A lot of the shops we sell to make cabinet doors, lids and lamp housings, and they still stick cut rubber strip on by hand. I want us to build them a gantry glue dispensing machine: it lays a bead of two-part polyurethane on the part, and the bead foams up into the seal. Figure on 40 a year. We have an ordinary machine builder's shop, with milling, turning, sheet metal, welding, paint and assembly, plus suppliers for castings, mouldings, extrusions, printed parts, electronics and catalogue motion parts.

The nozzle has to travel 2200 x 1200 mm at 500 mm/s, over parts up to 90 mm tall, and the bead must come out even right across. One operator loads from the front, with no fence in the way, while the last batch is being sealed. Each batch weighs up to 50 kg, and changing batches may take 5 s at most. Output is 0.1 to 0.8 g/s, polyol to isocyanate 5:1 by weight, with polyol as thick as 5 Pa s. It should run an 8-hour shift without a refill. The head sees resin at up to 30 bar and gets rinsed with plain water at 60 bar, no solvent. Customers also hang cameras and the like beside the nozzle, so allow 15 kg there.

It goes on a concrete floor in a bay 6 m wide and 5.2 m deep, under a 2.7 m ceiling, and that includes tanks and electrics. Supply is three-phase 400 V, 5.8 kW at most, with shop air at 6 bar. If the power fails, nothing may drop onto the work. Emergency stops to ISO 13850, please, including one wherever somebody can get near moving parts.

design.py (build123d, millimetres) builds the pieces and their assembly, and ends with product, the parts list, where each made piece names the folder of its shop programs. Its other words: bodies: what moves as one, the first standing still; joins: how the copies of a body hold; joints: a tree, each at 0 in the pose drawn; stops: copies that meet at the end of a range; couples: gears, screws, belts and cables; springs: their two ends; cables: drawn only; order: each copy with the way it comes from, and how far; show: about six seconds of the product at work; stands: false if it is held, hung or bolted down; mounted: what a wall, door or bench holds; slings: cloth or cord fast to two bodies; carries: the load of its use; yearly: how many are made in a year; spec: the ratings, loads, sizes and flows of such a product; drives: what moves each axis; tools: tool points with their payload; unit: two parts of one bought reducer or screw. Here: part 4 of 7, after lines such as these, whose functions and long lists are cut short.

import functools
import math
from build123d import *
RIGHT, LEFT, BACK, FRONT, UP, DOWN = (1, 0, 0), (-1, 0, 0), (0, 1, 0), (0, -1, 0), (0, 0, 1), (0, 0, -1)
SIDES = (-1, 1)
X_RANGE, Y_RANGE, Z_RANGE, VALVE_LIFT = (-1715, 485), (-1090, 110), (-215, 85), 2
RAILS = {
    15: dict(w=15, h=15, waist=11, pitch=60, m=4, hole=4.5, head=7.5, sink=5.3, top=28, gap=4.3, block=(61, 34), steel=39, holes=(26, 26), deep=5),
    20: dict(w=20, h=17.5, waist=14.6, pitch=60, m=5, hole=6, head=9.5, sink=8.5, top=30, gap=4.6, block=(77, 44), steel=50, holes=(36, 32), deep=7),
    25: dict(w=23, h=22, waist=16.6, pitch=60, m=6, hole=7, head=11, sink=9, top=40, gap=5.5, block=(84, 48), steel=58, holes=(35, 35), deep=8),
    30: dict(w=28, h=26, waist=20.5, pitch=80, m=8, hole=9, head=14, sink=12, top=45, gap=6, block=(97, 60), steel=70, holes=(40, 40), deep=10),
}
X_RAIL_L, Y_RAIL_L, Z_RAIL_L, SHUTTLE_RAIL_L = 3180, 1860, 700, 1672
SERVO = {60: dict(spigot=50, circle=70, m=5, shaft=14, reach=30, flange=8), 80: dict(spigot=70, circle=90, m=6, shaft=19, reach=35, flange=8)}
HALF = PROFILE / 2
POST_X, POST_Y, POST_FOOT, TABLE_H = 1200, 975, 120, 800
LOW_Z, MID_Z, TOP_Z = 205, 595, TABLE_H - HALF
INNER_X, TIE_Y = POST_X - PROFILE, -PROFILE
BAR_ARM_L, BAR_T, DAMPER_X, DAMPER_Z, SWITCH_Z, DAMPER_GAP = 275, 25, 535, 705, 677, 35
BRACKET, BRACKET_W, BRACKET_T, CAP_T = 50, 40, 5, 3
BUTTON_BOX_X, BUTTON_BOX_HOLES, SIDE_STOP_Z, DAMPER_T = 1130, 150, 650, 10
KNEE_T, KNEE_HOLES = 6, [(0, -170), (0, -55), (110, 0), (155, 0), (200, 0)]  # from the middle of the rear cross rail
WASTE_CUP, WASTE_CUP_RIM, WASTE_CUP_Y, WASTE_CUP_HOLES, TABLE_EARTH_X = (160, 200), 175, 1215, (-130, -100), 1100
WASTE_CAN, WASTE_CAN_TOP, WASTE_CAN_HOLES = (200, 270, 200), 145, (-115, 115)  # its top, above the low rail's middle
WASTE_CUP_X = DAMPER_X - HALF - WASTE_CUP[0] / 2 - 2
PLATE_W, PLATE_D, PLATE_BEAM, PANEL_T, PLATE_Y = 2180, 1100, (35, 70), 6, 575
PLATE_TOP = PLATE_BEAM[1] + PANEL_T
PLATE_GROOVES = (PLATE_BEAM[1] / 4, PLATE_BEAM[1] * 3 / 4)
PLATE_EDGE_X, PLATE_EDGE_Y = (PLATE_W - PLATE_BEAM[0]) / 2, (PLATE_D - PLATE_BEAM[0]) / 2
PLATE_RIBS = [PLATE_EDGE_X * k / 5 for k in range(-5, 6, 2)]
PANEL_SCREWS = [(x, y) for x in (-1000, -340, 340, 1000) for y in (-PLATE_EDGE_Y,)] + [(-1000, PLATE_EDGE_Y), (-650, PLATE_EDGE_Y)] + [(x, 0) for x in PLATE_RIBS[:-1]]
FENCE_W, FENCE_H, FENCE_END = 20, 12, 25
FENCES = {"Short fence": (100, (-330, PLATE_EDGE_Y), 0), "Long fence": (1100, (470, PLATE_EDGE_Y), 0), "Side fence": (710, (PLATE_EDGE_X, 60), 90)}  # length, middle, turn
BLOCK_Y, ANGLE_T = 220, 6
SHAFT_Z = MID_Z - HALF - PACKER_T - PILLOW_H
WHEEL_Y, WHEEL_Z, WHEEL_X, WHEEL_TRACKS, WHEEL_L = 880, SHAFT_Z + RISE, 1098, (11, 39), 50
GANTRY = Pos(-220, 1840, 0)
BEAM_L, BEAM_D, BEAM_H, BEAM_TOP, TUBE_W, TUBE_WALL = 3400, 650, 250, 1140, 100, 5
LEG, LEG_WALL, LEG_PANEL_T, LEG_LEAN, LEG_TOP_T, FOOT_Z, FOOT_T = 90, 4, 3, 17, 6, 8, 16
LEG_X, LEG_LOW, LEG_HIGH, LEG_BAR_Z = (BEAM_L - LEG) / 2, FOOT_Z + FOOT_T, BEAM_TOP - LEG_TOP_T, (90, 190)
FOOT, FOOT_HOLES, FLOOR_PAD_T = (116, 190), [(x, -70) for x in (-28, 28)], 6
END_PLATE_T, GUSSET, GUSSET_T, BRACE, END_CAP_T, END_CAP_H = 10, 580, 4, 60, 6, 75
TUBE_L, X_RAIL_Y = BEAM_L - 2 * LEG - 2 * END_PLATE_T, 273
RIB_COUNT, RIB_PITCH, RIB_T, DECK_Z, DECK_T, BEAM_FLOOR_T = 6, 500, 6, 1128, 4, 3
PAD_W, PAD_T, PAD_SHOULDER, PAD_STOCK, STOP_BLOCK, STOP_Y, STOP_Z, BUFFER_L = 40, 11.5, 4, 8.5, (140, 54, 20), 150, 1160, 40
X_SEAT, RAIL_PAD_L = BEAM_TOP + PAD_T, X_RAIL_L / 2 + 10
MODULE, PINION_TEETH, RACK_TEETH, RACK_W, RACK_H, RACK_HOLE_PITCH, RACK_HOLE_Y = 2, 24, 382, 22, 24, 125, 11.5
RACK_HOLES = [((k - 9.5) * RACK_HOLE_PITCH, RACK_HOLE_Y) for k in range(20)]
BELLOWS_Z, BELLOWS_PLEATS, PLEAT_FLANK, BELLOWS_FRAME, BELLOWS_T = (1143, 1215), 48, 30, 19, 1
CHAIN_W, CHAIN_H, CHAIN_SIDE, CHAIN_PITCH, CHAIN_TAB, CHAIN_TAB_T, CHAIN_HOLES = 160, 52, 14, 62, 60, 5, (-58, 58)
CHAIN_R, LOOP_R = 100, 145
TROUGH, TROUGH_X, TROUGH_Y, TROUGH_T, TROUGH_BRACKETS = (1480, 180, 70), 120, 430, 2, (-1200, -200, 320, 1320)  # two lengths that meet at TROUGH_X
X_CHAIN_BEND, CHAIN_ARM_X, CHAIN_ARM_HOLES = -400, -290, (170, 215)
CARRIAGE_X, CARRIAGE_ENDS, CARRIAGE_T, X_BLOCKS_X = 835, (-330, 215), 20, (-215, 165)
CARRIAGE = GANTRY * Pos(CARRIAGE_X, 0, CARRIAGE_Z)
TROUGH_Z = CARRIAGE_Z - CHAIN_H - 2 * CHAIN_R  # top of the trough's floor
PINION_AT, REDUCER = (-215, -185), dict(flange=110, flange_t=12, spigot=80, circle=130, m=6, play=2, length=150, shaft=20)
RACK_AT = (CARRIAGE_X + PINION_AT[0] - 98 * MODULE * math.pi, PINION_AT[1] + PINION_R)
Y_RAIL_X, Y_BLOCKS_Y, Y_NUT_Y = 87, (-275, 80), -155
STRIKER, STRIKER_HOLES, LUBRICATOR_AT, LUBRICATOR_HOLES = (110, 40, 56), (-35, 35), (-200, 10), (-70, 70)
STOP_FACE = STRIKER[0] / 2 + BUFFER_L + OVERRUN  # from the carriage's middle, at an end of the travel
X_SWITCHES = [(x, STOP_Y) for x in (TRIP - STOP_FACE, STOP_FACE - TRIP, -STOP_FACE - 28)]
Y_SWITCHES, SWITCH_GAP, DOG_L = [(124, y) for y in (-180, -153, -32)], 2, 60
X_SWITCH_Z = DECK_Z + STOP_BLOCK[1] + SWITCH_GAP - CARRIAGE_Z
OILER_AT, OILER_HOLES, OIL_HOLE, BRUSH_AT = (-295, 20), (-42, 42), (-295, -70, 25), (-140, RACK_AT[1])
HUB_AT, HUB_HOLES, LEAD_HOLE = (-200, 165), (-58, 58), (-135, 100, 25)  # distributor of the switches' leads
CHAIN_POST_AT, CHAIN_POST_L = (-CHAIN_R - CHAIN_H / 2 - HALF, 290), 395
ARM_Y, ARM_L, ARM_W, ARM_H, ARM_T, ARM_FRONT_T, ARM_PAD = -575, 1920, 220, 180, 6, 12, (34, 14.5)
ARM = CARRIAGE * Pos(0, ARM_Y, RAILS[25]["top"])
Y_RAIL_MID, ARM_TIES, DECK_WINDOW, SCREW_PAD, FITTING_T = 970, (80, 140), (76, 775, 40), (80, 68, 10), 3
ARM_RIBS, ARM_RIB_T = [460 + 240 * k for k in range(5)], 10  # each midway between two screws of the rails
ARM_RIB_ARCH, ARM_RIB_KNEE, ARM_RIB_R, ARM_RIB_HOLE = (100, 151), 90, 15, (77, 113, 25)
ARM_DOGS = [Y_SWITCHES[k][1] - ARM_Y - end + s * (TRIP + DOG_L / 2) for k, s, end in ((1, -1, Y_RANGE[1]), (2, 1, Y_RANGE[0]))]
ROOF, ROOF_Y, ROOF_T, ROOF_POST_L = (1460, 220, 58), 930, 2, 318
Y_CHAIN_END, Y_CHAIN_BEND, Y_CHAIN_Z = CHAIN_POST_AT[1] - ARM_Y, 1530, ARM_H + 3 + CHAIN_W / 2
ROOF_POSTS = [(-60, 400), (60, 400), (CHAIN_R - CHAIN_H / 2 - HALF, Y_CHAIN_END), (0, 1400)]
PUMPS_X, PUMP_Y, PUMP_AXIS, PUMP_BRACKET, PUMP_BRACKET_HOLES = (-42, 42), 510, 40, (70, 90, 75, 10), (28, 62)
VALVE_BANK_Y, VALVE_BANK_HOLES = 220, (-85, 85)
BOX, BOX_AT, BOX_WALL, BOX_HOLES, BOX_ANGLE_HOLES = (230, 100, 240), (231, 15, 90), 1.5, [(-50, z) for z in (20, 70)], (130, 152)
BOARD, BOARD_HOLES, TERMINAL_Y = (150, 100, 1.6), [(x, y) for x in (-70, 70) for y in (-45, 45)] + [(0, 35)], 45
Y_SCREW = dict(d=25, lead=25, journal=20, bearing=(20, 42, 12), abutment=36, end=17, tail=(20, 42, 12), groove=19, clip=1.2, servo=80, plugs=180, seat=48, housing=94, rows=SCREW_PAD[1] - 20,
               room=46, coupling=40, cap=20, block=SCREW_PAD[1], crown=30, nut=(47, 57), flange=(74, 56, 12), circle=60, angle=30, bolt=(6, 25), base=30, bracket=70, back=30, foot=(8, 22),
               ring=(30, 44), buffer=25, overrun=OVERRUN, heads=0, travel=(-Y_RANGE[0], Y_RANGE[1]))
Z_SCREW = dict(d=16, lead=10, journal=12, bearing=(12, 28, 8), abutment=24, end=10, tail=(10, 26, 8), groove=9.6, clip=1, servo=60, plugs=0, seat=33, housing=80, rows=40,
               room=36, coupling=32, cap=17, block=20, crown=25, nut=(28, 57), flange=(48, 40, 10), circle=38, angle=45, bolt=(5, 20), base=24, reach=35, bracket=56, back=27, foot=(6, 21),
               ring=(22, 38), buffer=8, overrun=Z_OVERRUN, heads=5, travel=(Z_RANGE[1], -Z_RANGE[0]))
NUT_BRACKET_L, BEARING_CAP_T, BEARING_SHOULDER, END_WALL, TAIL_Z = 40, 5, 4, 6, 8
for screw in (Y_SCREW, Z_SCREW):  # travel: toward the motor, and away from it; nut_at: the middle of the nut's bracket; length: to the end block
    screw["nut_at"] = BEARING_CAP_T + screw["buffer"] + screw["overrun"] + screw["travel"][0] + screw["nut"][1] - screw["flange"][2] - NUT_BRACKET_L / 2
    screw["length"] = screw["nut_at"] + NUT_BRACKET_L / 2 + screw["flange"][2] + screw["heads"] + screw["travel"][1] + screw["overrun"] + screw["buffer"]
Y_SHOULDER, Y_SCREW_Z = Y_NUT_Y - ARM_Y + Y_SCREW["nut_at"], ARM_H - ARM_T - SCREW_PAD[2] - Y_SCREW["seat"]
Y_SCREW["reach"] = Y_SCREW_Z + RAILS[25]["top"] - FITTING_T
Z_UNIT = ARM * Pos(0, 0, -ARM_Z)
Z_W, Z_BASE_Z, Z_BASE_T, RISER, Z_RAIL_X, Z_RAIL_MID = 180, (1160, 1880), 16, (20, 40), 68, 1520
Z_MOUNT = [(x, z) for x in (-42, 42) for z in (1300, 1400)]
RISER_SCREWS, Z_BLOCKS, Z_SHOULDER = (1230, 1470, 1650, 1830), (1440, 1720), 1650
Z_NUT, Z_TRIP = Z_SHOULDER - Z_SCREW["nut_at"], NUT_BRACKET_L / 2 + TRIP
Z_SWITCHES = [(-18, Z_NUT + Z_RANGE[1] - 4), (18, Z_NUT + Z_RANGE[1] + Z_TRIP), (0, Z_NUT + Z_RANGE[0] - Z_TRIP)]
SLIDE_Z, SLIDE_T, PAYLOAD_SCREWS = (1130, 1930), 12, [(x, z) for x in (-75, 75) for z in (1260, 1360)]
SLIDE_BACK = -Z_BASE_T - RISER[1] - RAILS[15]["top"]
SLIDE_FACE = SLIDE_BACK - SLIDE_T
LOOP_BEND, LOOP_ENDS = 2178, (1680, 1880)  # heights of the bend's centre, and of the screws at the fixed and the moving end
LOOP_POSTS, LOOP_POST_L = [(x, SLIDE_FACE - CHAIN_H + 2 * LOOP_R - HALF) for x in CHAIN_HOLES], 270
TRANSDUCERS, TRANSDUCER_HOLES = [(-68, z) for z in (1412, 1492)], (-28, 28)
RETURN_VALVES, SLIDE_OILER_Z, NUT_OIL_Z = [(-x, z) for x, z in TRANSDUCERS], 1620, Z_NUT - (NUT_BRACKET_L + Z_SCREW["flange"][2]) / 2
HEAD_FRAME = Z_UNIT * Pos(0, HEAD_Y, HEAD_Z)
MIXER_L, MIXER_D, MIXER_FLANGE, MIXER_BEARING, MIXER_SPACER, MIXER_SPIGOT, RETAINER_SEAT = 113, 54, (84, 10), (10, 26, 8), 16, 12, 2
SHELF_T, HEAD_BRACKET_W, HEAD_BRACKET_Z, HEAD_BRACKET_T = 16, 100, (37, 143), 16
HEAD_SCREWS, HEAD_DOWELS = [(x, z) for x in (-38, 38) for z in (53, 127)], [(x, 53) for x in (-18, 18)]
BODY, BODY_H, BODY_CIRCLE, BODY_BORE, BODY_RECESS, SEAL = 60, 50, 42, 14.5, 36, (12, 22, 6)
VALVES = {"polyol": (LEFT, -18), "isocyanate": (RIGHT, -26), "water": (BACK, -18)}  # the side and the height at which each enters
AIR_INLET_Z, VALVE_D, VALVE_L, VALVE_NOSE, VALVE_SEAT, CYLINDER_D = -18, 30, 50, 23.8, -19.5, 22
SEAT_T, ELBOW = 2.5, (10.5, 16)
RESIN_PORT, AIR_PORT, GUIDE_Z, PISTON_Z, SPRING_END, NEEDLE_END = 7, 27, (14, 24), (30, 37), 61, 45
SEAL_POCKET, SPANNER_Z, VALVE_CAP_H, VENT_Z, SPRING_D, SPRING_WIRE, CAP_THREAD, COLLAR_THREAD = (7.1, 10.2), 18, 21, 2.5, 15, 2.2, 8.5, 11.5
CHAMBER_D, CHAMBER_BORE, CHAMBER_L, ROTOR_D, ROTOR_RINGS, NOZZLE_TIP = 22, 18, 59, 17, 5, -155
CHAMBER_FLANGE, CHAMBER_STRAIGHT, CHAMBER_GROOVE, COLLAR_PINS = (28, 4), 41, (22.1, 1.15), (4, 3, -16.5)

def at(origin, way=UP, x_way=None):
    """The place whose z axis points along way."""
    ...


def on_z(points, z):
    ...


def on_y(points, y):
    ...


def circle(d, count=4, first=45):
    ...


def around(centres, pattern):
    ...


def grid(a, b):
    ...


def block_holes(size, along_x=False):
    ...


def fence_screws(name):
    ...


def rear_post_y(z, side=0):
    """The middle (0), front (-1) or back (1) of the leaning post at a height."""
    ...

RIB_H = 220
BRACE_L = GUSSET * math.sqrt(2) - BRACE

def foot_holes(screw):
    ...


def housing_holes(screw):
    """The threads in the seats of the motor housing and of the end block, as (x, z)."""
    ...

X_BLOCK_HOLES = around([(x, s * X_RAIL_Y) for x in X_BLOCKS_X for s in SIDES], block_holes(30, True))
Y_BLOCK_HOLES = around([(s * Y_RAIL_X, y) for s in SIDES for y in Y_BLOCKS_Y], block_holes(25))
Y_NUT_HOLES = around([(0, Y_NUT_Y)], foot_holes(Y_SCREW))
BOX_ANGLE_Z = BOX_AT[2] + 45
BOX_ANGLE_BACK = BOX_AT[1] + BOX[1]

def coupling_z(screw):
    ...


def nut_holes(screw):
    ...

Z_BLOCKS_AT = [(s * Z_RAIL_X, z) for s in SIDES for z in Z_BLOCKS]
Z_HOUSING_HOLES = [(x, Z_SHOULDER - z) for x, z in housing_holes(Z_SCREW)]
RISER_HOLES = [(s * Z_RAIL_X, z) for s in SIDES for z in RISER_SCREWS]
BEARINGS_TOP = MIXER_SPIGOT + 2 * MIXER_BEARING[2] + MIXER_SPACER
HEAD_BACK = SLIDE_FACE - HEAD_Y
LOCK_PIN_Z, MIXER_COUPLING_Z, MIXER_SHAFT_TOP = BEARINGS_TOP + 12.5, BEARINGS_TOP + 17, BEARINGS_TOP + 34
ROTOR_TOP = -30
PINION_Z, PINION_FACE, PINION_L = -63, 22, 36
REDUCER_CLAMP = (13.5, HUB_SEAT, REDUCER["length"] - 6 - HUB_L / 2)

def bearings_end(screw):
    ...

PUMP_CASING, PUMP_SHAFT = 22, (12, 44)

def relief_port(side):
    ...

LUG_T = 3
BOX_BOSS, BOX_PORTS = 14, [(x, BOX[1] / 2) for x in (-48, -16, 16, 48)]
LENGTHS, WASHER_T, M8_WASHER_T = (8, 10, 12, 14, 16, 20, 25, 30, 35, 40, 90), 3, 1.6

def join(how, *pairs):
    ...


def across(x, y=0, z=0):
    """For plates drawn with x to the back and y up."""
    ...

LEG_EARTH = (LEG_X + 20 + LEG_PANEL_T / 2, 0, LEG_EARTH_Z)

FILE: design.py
def build_gantry(shop):
    """The beam is MAG welded in a jig, with long seams stitched, and stress relieved at 600 C before its seats are milled."""
    weld = shop.aside(GANTRY)
    tubes = [weld.put("Beam tube", across(-TUBE_L / 2, -X_RAIL_Y, BEAM_TOP - BEAM_H / 2))]
    ribs = weld.put("Beam rib", [across((k - (RIB_COUNT - 1) / 2) * RIB_PITCH - RIB_T / 2, 0, DECK_Z - DECK_T) for k in range(RIB_COUNT)], BACK)
    tubes += [weld.put("Beam tube", across(-TUBE_L / 2, X_RAIL_Y, BEAM_TOP - BEAM_H / 2), BACK)]
    deck = weld.put("Beam deck", Pos(0, 0, DECK_Z - DECK_T))
    floor = weld.put("Beam floor", Pos(0, 0, DECK_Z - DECK_T - RIB_H - BEAM_FLOOR_T), DOWN)
    join("weld", *[(tube, other) for tube in tubes for other in (*ribs, deck, floor)])
    lean = math.radians(LEG_LEAN)
    caps, feet = [], []
    for s in SIDES:
        out, x = (s, 0, 0), s * LEG_X
        end = weld.put("Beam end plate", across(s * (TUBE_L + END_PLATE_T) / 2 - END_PLATE_T / 2), out)
        leg = weld.aside()
        post = leg.put("Front post", Pos(x, (LEG - BEAM_D) / 2, LEG_LOW))
        bar = leg.put("Leg bar", at((x, LEG - BEAM_D / 2, sum(LEG_BAR_Z) / 2), BACK), BACK)
        strut = leg.put("Rear post", at((x, rear_post_y(LEG_LOW), LEG_LOW), (0, -math.sin(lean), math.cos(lean))), BACK)
        panel = leg.put("Leg panel", across(x + s * 20 - LEG_PANEL_T / 2), out)
        if s > 0:
            leg.earth(panel, LEG_EARTH, out)
        head = leg.put("Leg head plate", across(x + s * 36 - LEG_TOP_T / 2), out)
        top = leg.put("Leg top plate", Pos(x, 0, LEG_HIGH))
        soles = [Pos(x, (LEG - BEAM_D) / 2, 0), Pos(x, rear_post_y(LEG_LOW), 0) * Rot(Z=180)]
        plates = leg.put("Foot plate", [sole * Pos(0, 0, FOOT_Z) for sole in soles], DOWN, 7)
        caps += [leg.put("End cap", across(s * (BEAM_L - END_CAP_T) / 2 - END_CAP_T / 2, 0, BEAM_TOP))]
        weld.fit("left leg" if s < 0 else "right leg", leg, out)
        brace = weld.put("Brace", at((s * (LEG_X - LEG / 2), 47 - BEAM_D / 2, BEAM_TOP - BEAM_H - BRACE_L / math.sqrt(2)), (-s, 0, 1), (0, -s, 0)), FRONT, 90)
        gusset = weld.put("Gusset", at((s * (LEG_X - LEG / 2), 47 - BEAM_D / 2 - (BRACE + GUSSET_T) / 2, BEAM_TOP - BEAM_H), (0, s, 0), (-s, 0, 0)), FRONT)
        join("weld", *[(end, other) for other in (*tubes, post, strut)], *[(a, b) for a in (post, strut) for b in (bar, panel, head, top)], (post, plates[0]), (strut, plates[1]), (top, caps[-1]))
        join("weld", *[(a, b) for a in (brace, gusset) for b in (post, tubes[0])])
        feet += [(sole, FOOT_HOLES[(s < 0) == (k == 0)]) for k, sole in enumerate(soles)]
    pads = weld.put("Rail pad", [Pos(-RAIL_PAD_L / 2, s * X_RAIL_Y, BEAM_TOP) for s in SIDES])
    pads += weld.put("Rail pad", [Pos(RAIL_PAD_L / 2, s * X_RAIL_Y, BEAM_TOP) for s in SIDES])
    rack_pad = weld.put("Rack pad", Pos(RACK_AT[0], RACK_AT[1] + RACK_HOLE_Y, DECK_Z))
    stops = [at((CARRIAGE_X + end + s * STOP_FACE, STOP_Y, DECK_Z), (0, -s, 0), (s, 0, 0)) for s, end in zip(SIDES, X_RANGE)]
    blocks = weld.put("Stop block", stops)
    brackets = weld.put("Trough bracket", [across(x, X_RAIL_Y + TUBE_W / 2, TROUGH_Z - TROUGH_T) for x in TROUGH_BRACKETS], BACK)
    troughs = [weld.put("Trough", Pos(TROUGH_X + x, TROUGH_Y, TROUGH_Z - TROUGH_T)) for x in (0, TROUGH[0])]
    join("weld", *zip(pads, tubes * 2), *[(deck, other) for other in (rack_pad, *blocks)], *[(a, b) for k, a in enumerate(brackets) for b in (tubes[1], troughs[k // 2])])
    shop.fit("beam", weld)

    beam = shop.within(GANTRY)
    for sole, hole in feet:
        foot = beam.within(sole)
        foot.put("Nut M16", Pos(*hole, LEG_LOW), UP, 20)
        foot.screws(16, 50, [(*hole, FLOOR_PAD_T + 50)], UP, "Bolt")
        foot.put("Floor pad", Rot(Z=180 * (hole[0] > 0)), FRONT, FOOT[1])
        foot.put("Foot shim", Pos(-hole[0], hole[1], FLOOR_PAD_T), FRONT, 50)
        foot.anchors([(-hole[0], hole[1])], LEG_LOW)
    for s in SIDES:
        seat = Pos(0, s * X_RAIL_Y, X_SEAT)
        beam.rail("X rail", 30, X_RAIL_L, seat, 25)
        beam.blocks(30, X_RAIL_L, seat, [CARRIAGE_X + x for x in X_BLOCKS_X], "carriage")
    beam.put("Rack", Pos(*RACK_AT, X_SEAT))
    beam.screws(6, 30, on_z(around([RACK_AT], RACK_HOLES), X_SEAT + RACK_H - 7), UP)
    for place in stops:
        beam.within(place).put("X buffer", at((0, STOP_Z - DECK_Z, 0), LEFT), LEFT, 20)

    shop.fit("carriage", build_carriage(shop), UP, 120)
    carriage = shop.within(CARRIAGE, "carriage")
    carriage.put("Washer M8", [Pos(*p, 0) for p in X_BLOCK_HOLES], UP, 10)
    carriage.screws(8, 30, on_z(X_BLOCK_HOLES, M8_WASHER_T), UP)
    build_z_unit(shop)
    build_arm_fittings(shop)

    beam.put("X chain", at((X_CHAIN_BEND, TROUGH_Y, TROUGH_Z + CHAIN_H / 2 + CHAIN_R), FRONT), UP, 300, "carriage")
    beam.screws(6, 16, [(CHAIN_TAB / 2, TROUGH_Y + y, TROUGH_Z - TROUGH_T) for y in CHAIN_HOLES], DOWN)
    beam.put("Lock nut M6", [Pos(CHAIN_TAB / 2, TROUGH_Y + y, TROUGH_Z + CHAIN_TAB_T) for y in CHAIN_HOLES], UP, 15)
    carriage.put("Chain arm", Pos(CHAIN_ARM_X, 0, 0))
    carriage.screws(6, 20, [(CHAIN_ARM_X, y, ARM_T) for y in (*CHAIN_ARM_HOLES, *(TROUGH_Y + y for y in CHAIN_HOLES))], UP)
    carriage.put("Lock nut M6", [at((CHAIN_ARM_X, TROUGH_Y + y, -CHAIN_TAB_T), DOWN) for y in CHAIN_HOLES], DOWN, 15)
    covers = [beam.put("Left bellows", Pos(END_CAP_T - BEAM_L / 2, 0, BELLOWS_Z[0]), UP, 80, "carriage"),
              beam.put("Right bellows", Pos(CARRIAGE_X + CARRIAGE_ENDS[1], 0, BELLOWS_Z[0]), UP, 80, "carriage")]
    join("glue", *zip(covers, caps), *[(cover, "Carriage plate-1") for cover in covers])  # hook-and-loop tape: the covers pull off


def build_screw_set(bench, axis, screw, buffer, nut_body):
    """Ball screw, bearings, housing, coupling and servo of one axis."""
    turning, end, nut_at = f"{axis.lower()} screw", bearings_end(screw), screw["nut_at"]
    seat = nut_at + NUT_BRACKET_L / 2
    shaft = bench.copies(f"{axis} ball screw", Location(), turning)[0]
    bench.step([shaft, *bench.copies(f"{axis} ball nut", Pos(0, 0, seat), nut_body)], UP, 0)
    bench.put(f"{axis} nut bracket", Pos(0, 0, nut_at), DOWN, nut_at + 100, nut_body)
    bench.screws(*screw["bolt"], on_z(nut_holes(screw), seat + screw["flange"][2]), UP, body=nut_body)
    drive = bench.aside()
    housing = drive.put(f"{axis} motor housing")
    pair = [drive.bearing(f"{axis} thrust bearing", Pos(0, 0, z), UP, 30, turning) for z in (end, end / 2)]
    cap = drive.put(f"{axis} bearing cap")
    drive.screws(4, 12, on_z(grid(2 * screw["cap"], 2 * screw["cap"]), BEARING_CAP_T), UP)
    join("glue", (cap, drive.put(buffer, Pos(0, 0, BEARING_CAP_T))))
    bench.fit(f"{axis} housing", drive, DOWN, 80)
    bench.put(f"{axis} locknut", at((0, 0, end), DOWN), DOWN, screw["housing"], turning)
    hub = at((0, 0, coupling_z(screw)), DOWN, LEFT)
    clutch = bench.put(f"{axis} coupling", hub, DOWN, screw["housing"], turning)
    _, rotor = bench.servo(f"{axis} servo", Pos(0, 0, -screw["housing"]) * Rot(Z=screw["plugs"]), turning, SERVO[screw["servo"]]["flange"] + 8)
    bench.clamp(f"{axis} coupling", hub, turning)
    tail = bench.aside(Pos(0, 0, screw["length"]))
    block = tail.put(f"{axis} end block")
    inner, outer = tail.bearing(f"{axis} tail bearing", Pos(0, 0, TAIL_Z), UP, screw["block"], turning)
    join("glue", (block, tail.put(buffer, Pos(0, 0, -screw["buffer"]), DOWN)))
    bench.fit(f"{axis} end block", tail, UP, 60)
    bench.put(f"{axis} circlip", Pos(0, 0, screw["length"] + TAIL_Z + screw["tail"][2]), UP, screw["block"], turning)
    join("press", (shaft, inner))  # k5
    join("press", *[(shaft, a) for a, _ in pair], *[(housing, b) for _, b in pair])  # push fits, clamped by the locknut and the cap
    join("press", (block, outer))  # it floats: a push fit in H7, located by its balls
    join("clamp", (clutch, shaft), (clutch, rotor))
    return bench


Y_SET = at((0, Y_SHOULDER, Y_SCREW_Z), FRONT, LEFT)
Z_SET = at((0, -Z_BASE_T - Z_SCREW["seat"], Z_SHOULDER), DOWN)
PUMPS = [at((x, PUMP_Y, ARM_H + PUMP_AXIS), BACK, UP) for x in PUMPS_X]


def build_arm(shop):
    """The truss is MAG welded, with stitched seams, and stress relieved at 600 C before its seats are milled."""
    arm = shop.aside(ARM, "arm")
    deck = arm.put("Arm deck", Pos(0, 0, ARM_H - ARM_T))
    seats = (-Y_SCREW["housing"] / 2, Y_SCREW["length"] + Y_SCREW["block"] / 2)
    join("weld", *[(deck, pad) for pad in arm.put("Screw pad", [at((0, Y_SHOULDER - z, ARM_H - ARM_T), DOWN) for z in seats], DOWN)])
    ties = arm.put("Arm tie", [at((0, y, 0), FRONT) for y in ARM_TIES], DOWN)
    ribs = arm.put("Arm rib", [at((0, y + ARM_RIB_T / 2, 0), FRONT) for y in ARM_RIBS], DOWN)
    sides = [arm.put("Arm side", across(s * (ARM_W - ARM_T) / 2 - ARM_T / 2), (s, 0, 0)) for s in SIDES]
    ends = [arm.put("Arm front", at((0, ARM_FRONT_T, 0), FRONT), FRONT), arm.put("Arm rear", at((0, ARM_L, 0), FRONT), BACK)]
    pads = arm.put("Arm pad", [at((s * Y_RAIL_X, Y_RAIL_MID, ARM_PAD[1]), DOWN, BACK) for s in SIDES], DOWN)
    dogs = arm.put("Switch dog", [Pos(ARM_W / 2, y, 0) for y in ARM_DOGS], RIGHT)
    join("weld", *[(side, other) for side in sides for other in (deck, *ties, *ends)], *zip(sides, pads), *[(sides[1], dog) for dog in dogs])
    join("weld", *[(rib, other) for rib in ribs for other in (deck, *sides, *pads)])
    arm.bush(DECK_WINDOW[2], deck, (*DECK_WINDOW[:2], ARM_H), UP)
    x, z, d = ARM_RIB_HOLE
    for rib, y in zip(ribs, ARM_RIBS):
        if y > DECK_WINDOW[1]:
            arm.bush(d, rib, (x, y - ARM_RIB_T / 2, z), FRONT, then=[(0, -60, 0), (-x, 0, 0), (0, 0, -ARM_H)])
    for x, place, pump, kind in zip(PUMPS_X, PUMPS, ("pump a", "pump b"), ("Polyol pump", "Isocyanate pump")):
        arm.put("Pump bracket", Pos(x, PUMP_Y, ARM_H + PUMP_AXIS))
        arm.screws(6, 16, [(x, PUMP_Y + y, ARM_H + PUMP_BRACKET[3]) for y in PUMP_BRACKET_HOLES], UP)
        unit = arm.within(place)
        _, shaft = unit.unit([(kind, None), (f"{kind} shaft", pump)], Location(), DOWN, 50)
        unit.screws(5, 30, on_z(circle(SERVO[60]["circle"]), -PUMP_CASING), DOWN)
        side = math.copysign(1, x)
        unit.put("Pump relief valve", at(relief_port(side), (0, side, 0)), (0, side, 0), 15)
        clutch = unit.coupling("Pump coupling", Pos(0, 0, 27), UP, 70, pump)
        _, output = unit.servo("Pump gearmotor", at((0, 0, PUMP_BRACKET[1]), DOWN), pump, 16)
        join("clamp", (clutch, shaft), (clutch, output))
    for piece, spots in (("Roof post", ROOF_POSTS), ("Loop post", LOOP_POSTS)):
        for spot in spots:
            arm.profile(piece, (*spot, ARM_H), UP, UP)
        arm.screws(12, 30, on_z(spots, ARM_H - ARM_T), DOWN)
    arm.fit("Y screw set", build_screw_set(arm.aside(Y_SET), "Y", Y_SCREW, "Y buffer", "carriage"), DOWN, 200)
    arm.screws(6, 20, [(x, Y_SHOULDER - z, ARM_H - ARM_T) for x, z in housing_holes(Y_SCREW)], UP)
    for s in SIDES:
        seat = at((s * Y_RAIL_X, Y_RAIL_MID, 0), DOWN, FRONT)
        arm.rail("Y rail", 25, Y_RAIL_L, seat, 25)
        arm.blocks(25, Y_RAIL_L, seat, [Y_RAIL_MID + ARM_Y - y for y in Y_BLOCKS_Y], "carriage")
    return arm


def build_carriage(shop):
    bench, t = shop.aside(CARRIAGE, "carriage"), CARRIAGE_T
    plate, y_face = bench.put("Carriage plate"), RAILS[25]["top"] - SWITCH_GAP
    for x, y, d in (LEAD_HOLE, OIL_HOLE):
        bench.bush(d, plate, (x, y, 0), UP)
    bench.switches("Proximity switch", on_z(X_SWITCHES, X_SWITCH_Z), UP, -X_SWITCH_Z)
    bench.put("Long proximity switch", [at((x, y, y_face), DOWN) for x, y in Y_SWITCHES])
    bench.put("Sensor nut", [Pos(x, y, 0) for x, y in Y_SWITCHES])
    bench.put("Sensor hub", Pos(*HUB_AT, 0))
    bench.screws(6, 16, on_z(around([HUB_AT], [(0, y) for y in HUB_HOLES]), LUG_T), UP)
    bench.put("Striker", Pos(0, STOP_Y, -t - STRIKER[2]), DOWN)
    bench.screws(8, 35, [(x, STOP_Y, -2 * t) for x in STRIKER_HOLES], DOWN)
    drive = bench.within(Pos(*PINION_AT, 0))
    *_, hub = drive.unit([("Reducer flange", None), ("Reducer case", None), ("Reducer output", "x pinion"), ("Reducer input", "x rotor")], Location(), UP, 70)
    drive.put("Heavy washer", [Pos(*p, REDUCER["flange_t"]) for p in circle(REDUCER["circle"])], UP, 10)
    drive.screws(6, 30, on_z(circle(REDUCER["circle"]), REDUCER["flange_t"] + WASHER_T), UP)
    drive.put("Pinion", Pos(0, 0, PINION_Z), DOWN, 40, "x pinion")
    drive.put("End washer", at((0, 0, PINION_Z), DOWN), DOWN, 10, "x pinion")
    drive.screws(6, 16, [(0, 0, PINION_Z - WASHER_T)], DOWN, body="x pinion")
    join("clamp", (hub, drive.servo("X servo", at((0, 0, REDUCER["length"]), DOWN, BACK), "x rotor", 20)[1]))
    drive.screws(3, 10, [REDUCER_CLAMP], BACK, body="x rotor", then=[(0, 40, 0)])
    bench.put("Lubricator", Pos(*LUBRICATOR_AT, 0))
    bench.screws(6, 16, on_z(around([LUBRICATOR_AT], [(0, y) for y in LUBRICATOR_HOLES]), LUG_T), UP)
    bench.put("Oil distributor", Pos(*OILER_AT, 0))
    bench.screws(6, 16, on_z(around([OILER_AT], [(0, y) for y in OILER_HOLES]), LUG_T), UP)
    bench.put("Rack brush", Pos(*BRUSH_AT, -t), DOWN, 20)
    bench.profile("Chain post", (*CHAIN_POST_AT, 0), UP, UP)
    bench.screws(12, 40, on_z([CHAIN_POST_AT], -t), DOWN)
    bench.put("Fitting plate", Pos(0, Y_NUT_Y, 0))
    bench.fit("arm", build_arm(shop), UP, 60)
    bench.put("Heavy washer", [at(p, DOWN) for p in on_z(Y_BLOCK_HOLES, -t)], DOWN, 10)
    bench.screws(6, 30, on_z(Y_BLOCK_HOLES, -t - WASHER_T), DOWN)
    bench.put("Washer M8", [at(p, DOWN) for p in on_z(Y_NUT_HOLES, -t)], DOWN, 10)
    bench.screws(8, 40, on_z(Y_NUT_HOLES, -t - M8_WASHER_T), DOWN)
    return bench


def valve_place(way, z):
    """The ports look up; those of the valve under the slide look to the left."""
    return at(Vector(way) * (BODY / 2 + 1) + Vector(0, 0, z), way, Vector(LEFT if way == BACK else UP).cross(Vector(way)))


def build_head(head):
    housing = head.put("Mixer housing", Location(), UP, MIXER_L + 5)
    spindle = head.aside()
    shaft = spindle.put("Mixer shaft", body="mixer")
    low = spindle.bearing("Mixer bearing", Pos(0, 0, MIXER_SPIGOT), UP, 75, "mixer")
    spindle.put("Inner spacer", Pos(0, 0, MIXER_SPIGOT + MIXER_BEARING[2]), UP, 70, "mixer")
    spindle.put("Outer spacer", Pos(0, 0, MIXER_SPIGOT + MIXER_BEARING[2]), UP, 70)
    high = spindle.bearing("Mixer bearing", Pos(0, 0, BEARINGS_TOP - MIXER_BEARING[2]), UP, 50, "mixer")
    spindle.put("Shim ring", Pos(0, 0, BEARINGS_TOP), UP, 40, "mixer")
    spindle.put("Mixer nut", Pos(0, 0, BEARINGS_TOP + 1), UP, 40, "mixer")
    head.fit("mixer spindle", spindle, DOWN, 80)
    hub = Pos(0, 0, MIXER_COUPLING_Z) * Rot(Z=180)
    clutch = head.put("Mixer coupling", hub, UP, 60, "mixer")
    join("clamp", (clutch, shaft), (clutch, head.servo("Mixer servo", at((0, 0, MIXER_L), DOWN), "mixer", 30)[1]))
    head.clamp("Mixer coupling", hub, "mixer")
    join("press", *[(shaft, inner) for inner, _ in (low, high)], *[(housing, outer) for _, outer in (low, high)])  # push fits, clamped by the nut and the retainer
    block = head.aside()
    join("press", (block.put("Head body"), block.put("Lip seal", Pos(0, 0, -RETAINER_SEAT - SEAL[2]), UP, 20)))
    block.put("Seal retainer", Location(), UP, 10)
    head.fit("head body", block, DOWN, 65)
    head.screws(4, 50, on_z(circle(BODY_CIRCLE), 8 - BODY_H), DOWN)
    head.put("Mixer rotor", Pos(0, 0, ROTOR_TOP), DOWN, 30, "mixer")
    head.put("Chamber gasket", Pos(0, 0, -BODY_RECESS - CHAMBER_GROOVE[1] / 2), DOWN, 60)
    head.put("Mixing chamber", Pos(0, 0, -BODY_RECESS), DOWN, 60)
    head.put("Chamber collar", Pos(0, 0, -BODY_RECESS - CHAMBER_FLANGE[1]), DOWN, 70)
    head.put("Nozzle", Pos(0, 0, -BODY_RECESS - CHAMBER_L), DOWN, 15)
    head.put("Air check valve", at((0, -BODY / 2, AIR_INLET_Z), FRONT), FRONT, 15)
    for name, (way, z) in VALVES.items():
        valve, moving = head.aside(valve_place(way, z)), f"{name} needle"
        join("glue", (valve.put("Valve body"), valve.put("Valve seat", Pos(0, 0, VALVE_SEAT - SEAT_T), UP, 75)))  # retaining compound
        valve.put("Seal washer", Pos(0, 0, SEAL_POCKET[1]), UP, 45)
        valve.put("Needle seal", Pos(0, 0, GUIDE_Z[0] - 1.3), UP, 45)
        valve.put("Needle guide", Pos(0, 0, GUIDE_Z[0]), UP, 45)
        stem = valve.aside(body=moving)
        stem.put("Valve piston", Pos(0, 0, PISTON_Z[0]))
        stem.put("Piston seal", Pos(0, 0, sum(PISTON_Z) / 2), UP, 10)
        stem.put("Valve needle", Location(), DOWN, 20)
        stem.put("Nut M3", Pos(0, 0, PISTON_Z[1]), UP, 12)
        valve.fit(moving, stem, UP, 80)
        valve.put("Valve spring", Pos(0, 0, PISTON_Z[1]), UP, 25)
        valve.put("Valve cap", Pos(0, 0, VALVE_L), UP, 20)
        valve.put("Thin nut M6", Pos(0, 0, VALVE_L + VALVE_CAP_H), UP, 10)
        valve.screws(6, 30, [(0, 0, NEEDLE_END + VALVE_LIFT + 30)], UP)
        valve.put("Valve washer", Pos(0, 0, -1), DOWN, 30)
        head.fit(f"{name} valve", valve, way, 30)
        ports = head.within(valve_place(way, z))
        ports.put("Resin fitting", at((0, VALVE_D / 2, RESIN_PORT), BACK), BACK, 10)
        ports.put("Air fitting", at((0, VALVE_D / 2, AIR_PORT), BACK), BACK, 10)


Z_SWITCH_Y = Z_SCREW["back"] + SWITCH_GAP - Z_BASE_T - Z_SCREW["seat"]


def build_z_unit(shop):
    unit = shop.aside(Z_UNIT, "arm")
    unit.put("Z base", at((0, 0, 0), FRONT))
    unit.put("Z riser", [at((s * Z_RAIL_X, -Z_BASE_T, 0), FRONT) for s in SIDES], FRONT)
    unit.switches("Proximity switch", on_y(Z_SWITCHES, Z_SWITCH_Y), BACK, -Z_SWITCH_Y)
    unit.fit("Z screw set", build_screw_set(unit.aside(Z_SET), "Z", Z_SCREW, "Ring buffer", "slide"), FRONT, 90)
    unit.screws(6, 20, on_y(Z_HOUSING_HOLES + RISER_HOLES, -6.5), BACK)
    for s in SIDES:
        seat = at((s * Z_RAIL_X, -Z_BASE_T - RISER[1], Z_RAIL_MID), FRONT, UP)
        unit.rail("Z rail", 15, Z_RAIL_L, seat, 16)
        unit.blocks(15, Z_RAIL_L, seat, [z - Z_RAIL_MID for z in Z_BLOCKS], "slide")
    shop.fit("Z unit", unit, FRONT, 60)
    shop.within(Z_UNIT, "arm").screws(8, 20, on_y(Z_MOUNT, 8 - Z_BASE_T), FRONT)

    slide = shop.within(Z_UNIT, "slide")
    slide.put("Z slide", at((0, SLIDE_BACK, 0), FRONT), FRONT)
    slide.screws(4, 12, on_y(around(Z_BLOCKS_AT, block_holes(15)), SLIDE_FACE + 4.5), FRONT)
    slide.screws(6, 16, on_y(around([(0, Z_NUT)], foot_holes(Z_SCREW)), SLIDE_FACE + 6.5), FRONT)
    slide.put("Pressure transducer", [at((x, SLIDE_FACE, z), FRONT) for x, z in TRANSDUCERS], FRONT)
    slide.put("Return valve", [at((x, SLIDE_FACE, z), FRONT) for x, z in RETURN_VALVES], FRONT)
    slide.put("Slide oil distributor", at((0, SLIDE_FACE, SLIDE_OILER_Z), FRONT), FRONT)
    slide.screws(5, 12, on_y(around(TRANSDUCERS + RETURN_VALVES, [(0, z) for z in TRANSDUCER_HOLES]) + [(x, SLIDE_OILER_Z) for x in OILER_HOLES], SLIDE_FACE - LUG_T), FRONT)
    mount = shop.within(HEAD_FRAME, "slide")
    dowels = mount.put("Dowel", [at((x, HEAD_BACK + SLIDE_T - 2, z), FRONT) for x, z in HEAD_DOWELS], FRONT, 30)
    join("press", *[(dowel, "Z slide-1") for dowel in dowels])  # m6 in H7
    head = mount.aside()
    head.put("Head bracket")
    build_head(head)
    mount.fit("head", head, FRONT, 100)
    mount.screws(8, 25, on_y(HEAD_SCREWS, HEAD_BACK - HEAD_BRACKET_T), FRONT)


def build_arm_fittings(shop):
    arm = shop.within(ARM, "arm")
    arm.put("Valve bank", Pos(0, VALVE_BANK_Y, ARM_H))
    arm.screws(6, 10, [(x, VALVE_BANK_Y, ARM_H + LUG_T) for x in VALVE_BANK_HOLES], UP)
    arm.put("Y chain", at((0, Y_CHAIN_BEND, Y_CHAIN_Z), UP, FRONT), UP, 340)
    heights = [Y_CHAIN_Z + z for z in CHAIN_HOLES]
    shop.within(ARM, "carriage").groove_screws(6, CHAIN_TAB_T, [(-CHAIN_R - CHAIN_H / 2, Y_CHAIN_END, z) for z in heights], RIGHT, then=[(0, -70, 0)])
    arm.groove_screws(6, CHAIN_TAB_T, [(CHAIN_R - CHAIN_H / 2, Y_CHAIN_END, z) for z in heights], RIGHT, then=[(0, -70, 0)])
    loop_y = SLIDE_FACE - CHAIN_H / 2 + LOOP_R
    shop.within(Z_UNIT, "slide").put("Z chain", at((0, loop_y, LOOP_BEND), LEFT, DOWN), UP, 400)
    shop.within(Z_UNIT, "arm").groove_screws(6, CHAIN_TAB_T, [(x, loop_y + LOOP_R - CHAIN_H / 2, LOOP_ENDS[0]) for x in CHAIN_HOLES], BACK, then=[(0, 0, -60)])
    shop.within(Z_UNIT, "slide").screws(5, 16, [(x, SLIDE_FACE - CHAIN_TAB_T, LOOP_ENDS[1]) for x in CHAIN_HOLES], FRONT)
    arm.put("Roof", at((0, ROOF_Y, ARM_H + ROOF_POST_L + ROOF_T), DOWN, LEFT), UP, 70)
    arm.screws(12, 30, on_z(ROOF_POSTS, ARM_H + ROOF_POST_L + ROOF_T), UP)
    arm.put("Box angle", at((ARM_W / 2, BOX_ANGLE_BACK, BOX_ANGLE_Z), BACK), RIGHT)
    arm.screws(6, 12, [(ARM_W / 2 + ANGLE_T, y, ARM_H - 20) for y in BOX_ANGLE_HOLES], RIGHT)
    case, floor = arm.within(Pos(*BOX_AT)), BOX[1] - BOX_WALL
    case.put("Junction box", Location(), FRONT, 40)
    case.screws(6, 8, on_y(BOX_HOLES, floor), FRONT)
    case.put("Valve board", at((0, floor - BOX_BOSS, -45), FRONT), FRONT, 100)
    case.screws(3, 8, on_y(around([(0, -45)], BOARD_HOLES), floor - BOX_BOSS - BOARD[2]), FRONT)
    case.put("Cable gland", [Pos(x, y, BOX[2] / 2) for x, y in BOX_PORTS], UP, 15)
    case.put("Junction lid", Location(), FRONT, 20)
    case.screws(4, 10, on_y(grid(BOX[0] - 16, BOX[2] - 16), -2), FRONT)


def build_plate(bench):
    """Frame, panel and fences; the bench's frame lies in the middle of the frame's underside."""
    (w, h), low = PLATE_BEAM, PLATE_GROOVES[0]
    for s in SIDES:
        beam = bench.profile("Plate beam", (CAP_T - PLATE_W / 2, s * PLATE_EDGE_Y, h / 2), RIGHT, (0, s, 0))
        for x in PLATE_RIBS * (s < 0):
            bench.profile("Plate rib", (x, w - PLATE_D / 2, h / 2), BACK, UP)
        for t in SIDES:
            join("press", (beam, bench.put("Plate cap", at((t * (PLATE_W / 2 - CAP_T), s * PLATE_EDGE_Y, h / 2), (t, 0, 0)), (t, 0, 0), 15)))  # on ribbed pegs, drawn smooth
    for x in PLATE_RIBS:
        inward = -math.copysign(1, x)
        for s in SIDES:
            bench.bracket((x + inward * w / 2, s * (PLATE_D / 2 - w), low), (inward, 0, 0), (0, -s, 0))
    panel = bench.put("Plate panel", Pos(0, 0, h))
    bench.groove_screws(6, PANEL_T, on_z(PANEL_SCREWS, h), UP, "Countersunk screw")
    for s in SIDES:
        join("glue", (panel, bench.put("Edge band", at((0, s * (PLATE_D / 2 - 1), h), UP, (s, 0, 0)), (0, s, 0), 10)))
    for name, (_, middle, turn) in FENCES.items():
        bench.put(name, Pos(*middle, PLATE_TOP) * Rot(Z=turn))
        bench.groove_screws(6, PANEL_T + FENCE_H - 6, on_z(fence_screws(name), h), UP)

def build_table_frame(table):
    corners = [(sx, sy) for sy in SIDES for sx in SIDES]
    x_in, y_in = POST_X - HALF, POST_Y - HALF
    posts = []
    for sy in SIDES:
        for sx in SIDES:
            posts += [table.profile("Corner post", (sx * POST_X, sy * POST_Y, POST_FOOT), UP, (sx, sy, 0))]
            for z in (LOW_Z, MID_Z) * (sx < 0):
                table.profile("Cross rail", (-x_in, sy * POST_Y, z), RIGHT, (0, sy, 0))
        for x, z in [(s * POST_X, z) for s in SIDES for z in (LOW_Z, TOP_Z)] * (sy < 0):
            table.profile("Side rail", (x, -y_in, z), BACK, BACK)
    table.profile("Cross rail", (-x_in, TIE_Y, LOW_Z), RIGHT, UP)
    table.profile("Front tie", (0, -y_in, LOW_Z), BACK, UP)
    table.profile("Rear tie", (0, TIE_Y + HALF, LOW_Z), BACK, UP)
    for s in SIDES:
        table.profile("Side post", (s * POST_X, 0, LOW_Z + HALF), UP, (s, 0, 0))
        table.profile("Short post", (0, s * POST_Y, LOW_Z + HALF), UP, (0, s, 0))
        table.profile("Short post", (s * DAMPER_X, POST_Y, LOW_Z + HALF), UP, BACK)
    for x in (-INNER_X, 0, INNER_X):
        table.profile("Short post", (x, TIE_Y, LOW_Z + HALF), UP, UP)
        table.profile("Side rail", (x, -y_in, MID_Z), BACK, UP)
    for sx, sy in corners:
        along_x, along_y, x, y = (-sx, 0, 0), (0, -sy, 0), sx * POST_X, sy * POST_Y
        for z, way in ((LOW_Z + HALF, UP), (LOW_Z - HALF, DOWN)):
            table.bracket((x, sy * y_in, z), along_y, way)
            table.bracket((sx * x_in, y, z), along_x, way)
        table.bracket((x, sy * y_in, TOP_Z - HALF), along_y, DOWN)
        table.bracket((sx * x_in, y, MID_Z - HALF), along_x, DOWN)
        table.bracket((sx * x_in, sy * y_in, MID_Z), (sx, 0, 0), along_y)
        table.bracket((sx * HALF, y, LOW_Z + HALF), (sx, 0, 0), UP)
        table.bracket((sx * HALF, y, MID_Z - HALF), (sx, 0, 0), DOWN)
    for s in SIDES:
        table.bracket((s * POST_X, -HALF, LOW_Z + HALF), FRONT, UP)
        table.bracket((s * POST_X, -HALF, TOP_Z - HALF), FRONT, DOWN)
        table.bracket((s * (INNER_X - HALF), TIE_Y, LOW_Z + HALF), (-s, 0, 0), UP)
        table.bracket((s * INNER_X, TIE_Y - HALF, MID_Z - HALF), FRONT, DOWN)
        table.bracket((s * x_in, TIE_Y + HALF, LOW_Z), (-s, 0, 0), BACK)
        table.bracket((0, s * y_in, LOW_Z + HALF), (0, -s, 0), UP)
        table.bracket((0, s * y_in, MID_Z - HALF), (0, -s, 0), DOWN)
        table.bracket((0, TIE_Y + s * HALF, LOW_Z + HALF), (0, s, 0), UP)
    table.bracket((0, TIE_Y + HALF, MID_Z - HALF), BACK, DOWN)
    y_out, bar_y = POST_Y + HALF, -POST_Y - HALF - BAR_ARM_L
    for sx, sy in corners:
        arm = table.profile("Bar arm", (sx * DAMPER_X, sy * y_out, MID_Z), (0, sy, 0), (0, sy, 0))
        for s in SIDES:
            table.bracket((sx * DAMPER_X + s * HALF, sy * y_out, MID_Z), (s, 0, 0), (0, sy, 0))
        if sy > 0:
            for z, way in ((LOW_Z + HALF, UP), (MID_Z - HALF, DOWN)):
                table.bracket((sx * (DAMPER_X - HALF), POST_Y, z), (-sx, 0, 0), way)
            table.put("Knee plate", across(sx * (DAMPER_X + HALF + KNEE_T / 2), POST_Y, MID_Z), (sx, 0, 0), 20, then=[(0, 0, -60)])
            table.groove_screws(6, KNEE_T, [(sx * (DAMPER_X + HALF), POST_Y + y, MID_Z + z) for y, z in KNEE_HOLES], (sx, 0, 0))
            join("press", (arm, table.put("Post cap", at((sx * DAMPER_X, -bar_y, MID_Z), BACK), BACK, 15)))
    for s in SIDES:
        table.profile("Bar arm", (s * POST_X, -y_out, MID_Z), FRONT, FRONT)
        table.bracket((s * POST_X, -y_out, MID_Z + HALF), FRONT, UP)
        table.bracket((s * POST_X, -y_out, MID_Z - HALF), FRONT, DOWN)
    bar = table.profile("Front bar", (CAP_T - POST_X - HALF, bar_y - BAR_T / 2, MID_Z), RIGHT, FRONT)
    for s in SIDES:
        join("press", (bar, table.put("Bar cap", at((s * (POST_X + HALF - CAP_T), bar_y - BAR_T / 2, MID_Z), (s, 0, 0)), (s, 0, 0), 15)))
        table.bracket((s * x_in, bar_y, MID_Z), (-s, 0, 0), BACK)
        table.bracket((s * (DAMPER_X - HALF), bar_y, MID_Z), (-s, 0, 0), BACK)
    for (sx, sy), post in zip(corners, posts):
        spot = table.within(Pos(sx * POST_X, sy * POST_Y, 0))
        join("press", (post, spot.put("Post cap", Pos(0, 0, TABLE_H), UP, 15)))
        spot.put("Foot cap", Pos(0, 0, POST_FOOT - CAP_T), DOWN, 10)
        spot.put("Thin nut M12", at((0, 0, POST_FOOT - CAP_T), DOWN), DOWN, 10)
        spot.unit([("Foot stud", None), ("Foot base", None)], Rot(Z=45), DOWN, 50)
    table.put("Waste cup", at((DAMPER_X - HALF, WASTE_CUP_Y, MID_Z), UP, BACK), LEFT)
    table.groove_screws(6, LUG_T, [(DAMPER_X - HALF, WASTE_CUP_Y + y, MID_Z) for y in WASTE_CUP_HOLES], LEFT)
    table.put("Waste can", Pos(WASTE_CUP_X, y_out, LOW_Z), BACK, 300)
    table.groove_screws(6, LUG_T, [(WASTE_CUP_X + x, y_out, LOW_Z) for x in WASTE_CAN_HOLES], BACK)
    table.put("Earth lug", at((TABLE_EARTH_X, y_out, LOW_Z), BACK), BACK, 10)
    table.groove_screws(6, WASHER_T, [(TABLE_EARTH_X, y_out, LOW_Z)], BACK)
    table.put("Button box", Pos(BUTTON_BOX_X, bar_y - BAR_T / 2, MID_Z + HALF))
    table.groove_screws(6, LUG_T, [(BUTTON_BOX_X + s * BUTTON_BOX_HOLES / 2, bar_y - BAR_T / 2, MID_Z + HALF) for s in SIDES], UP)
    table.put("Stop station", at((-POST_X - HALF, 0, SIDE_STOP_Z), LEFT, UP), LEFT)
    table.groove_screws(6, LUG_T, [(-POST_X - HALF, 0, SIDE_STOP_Z + s * BUTTON_BOX_HOLES / 2) for s in SIDES], LEFT)


WHEELS = {f"{end} {side} wheel": (sx, sy) for end, sy in (("front", -1), ("rear", 1)) for side, sx in (("left", -1), ("right", 1))}
SHAFT_AT = Pos(0, -WHEEL_Y, SHAFT_Z)
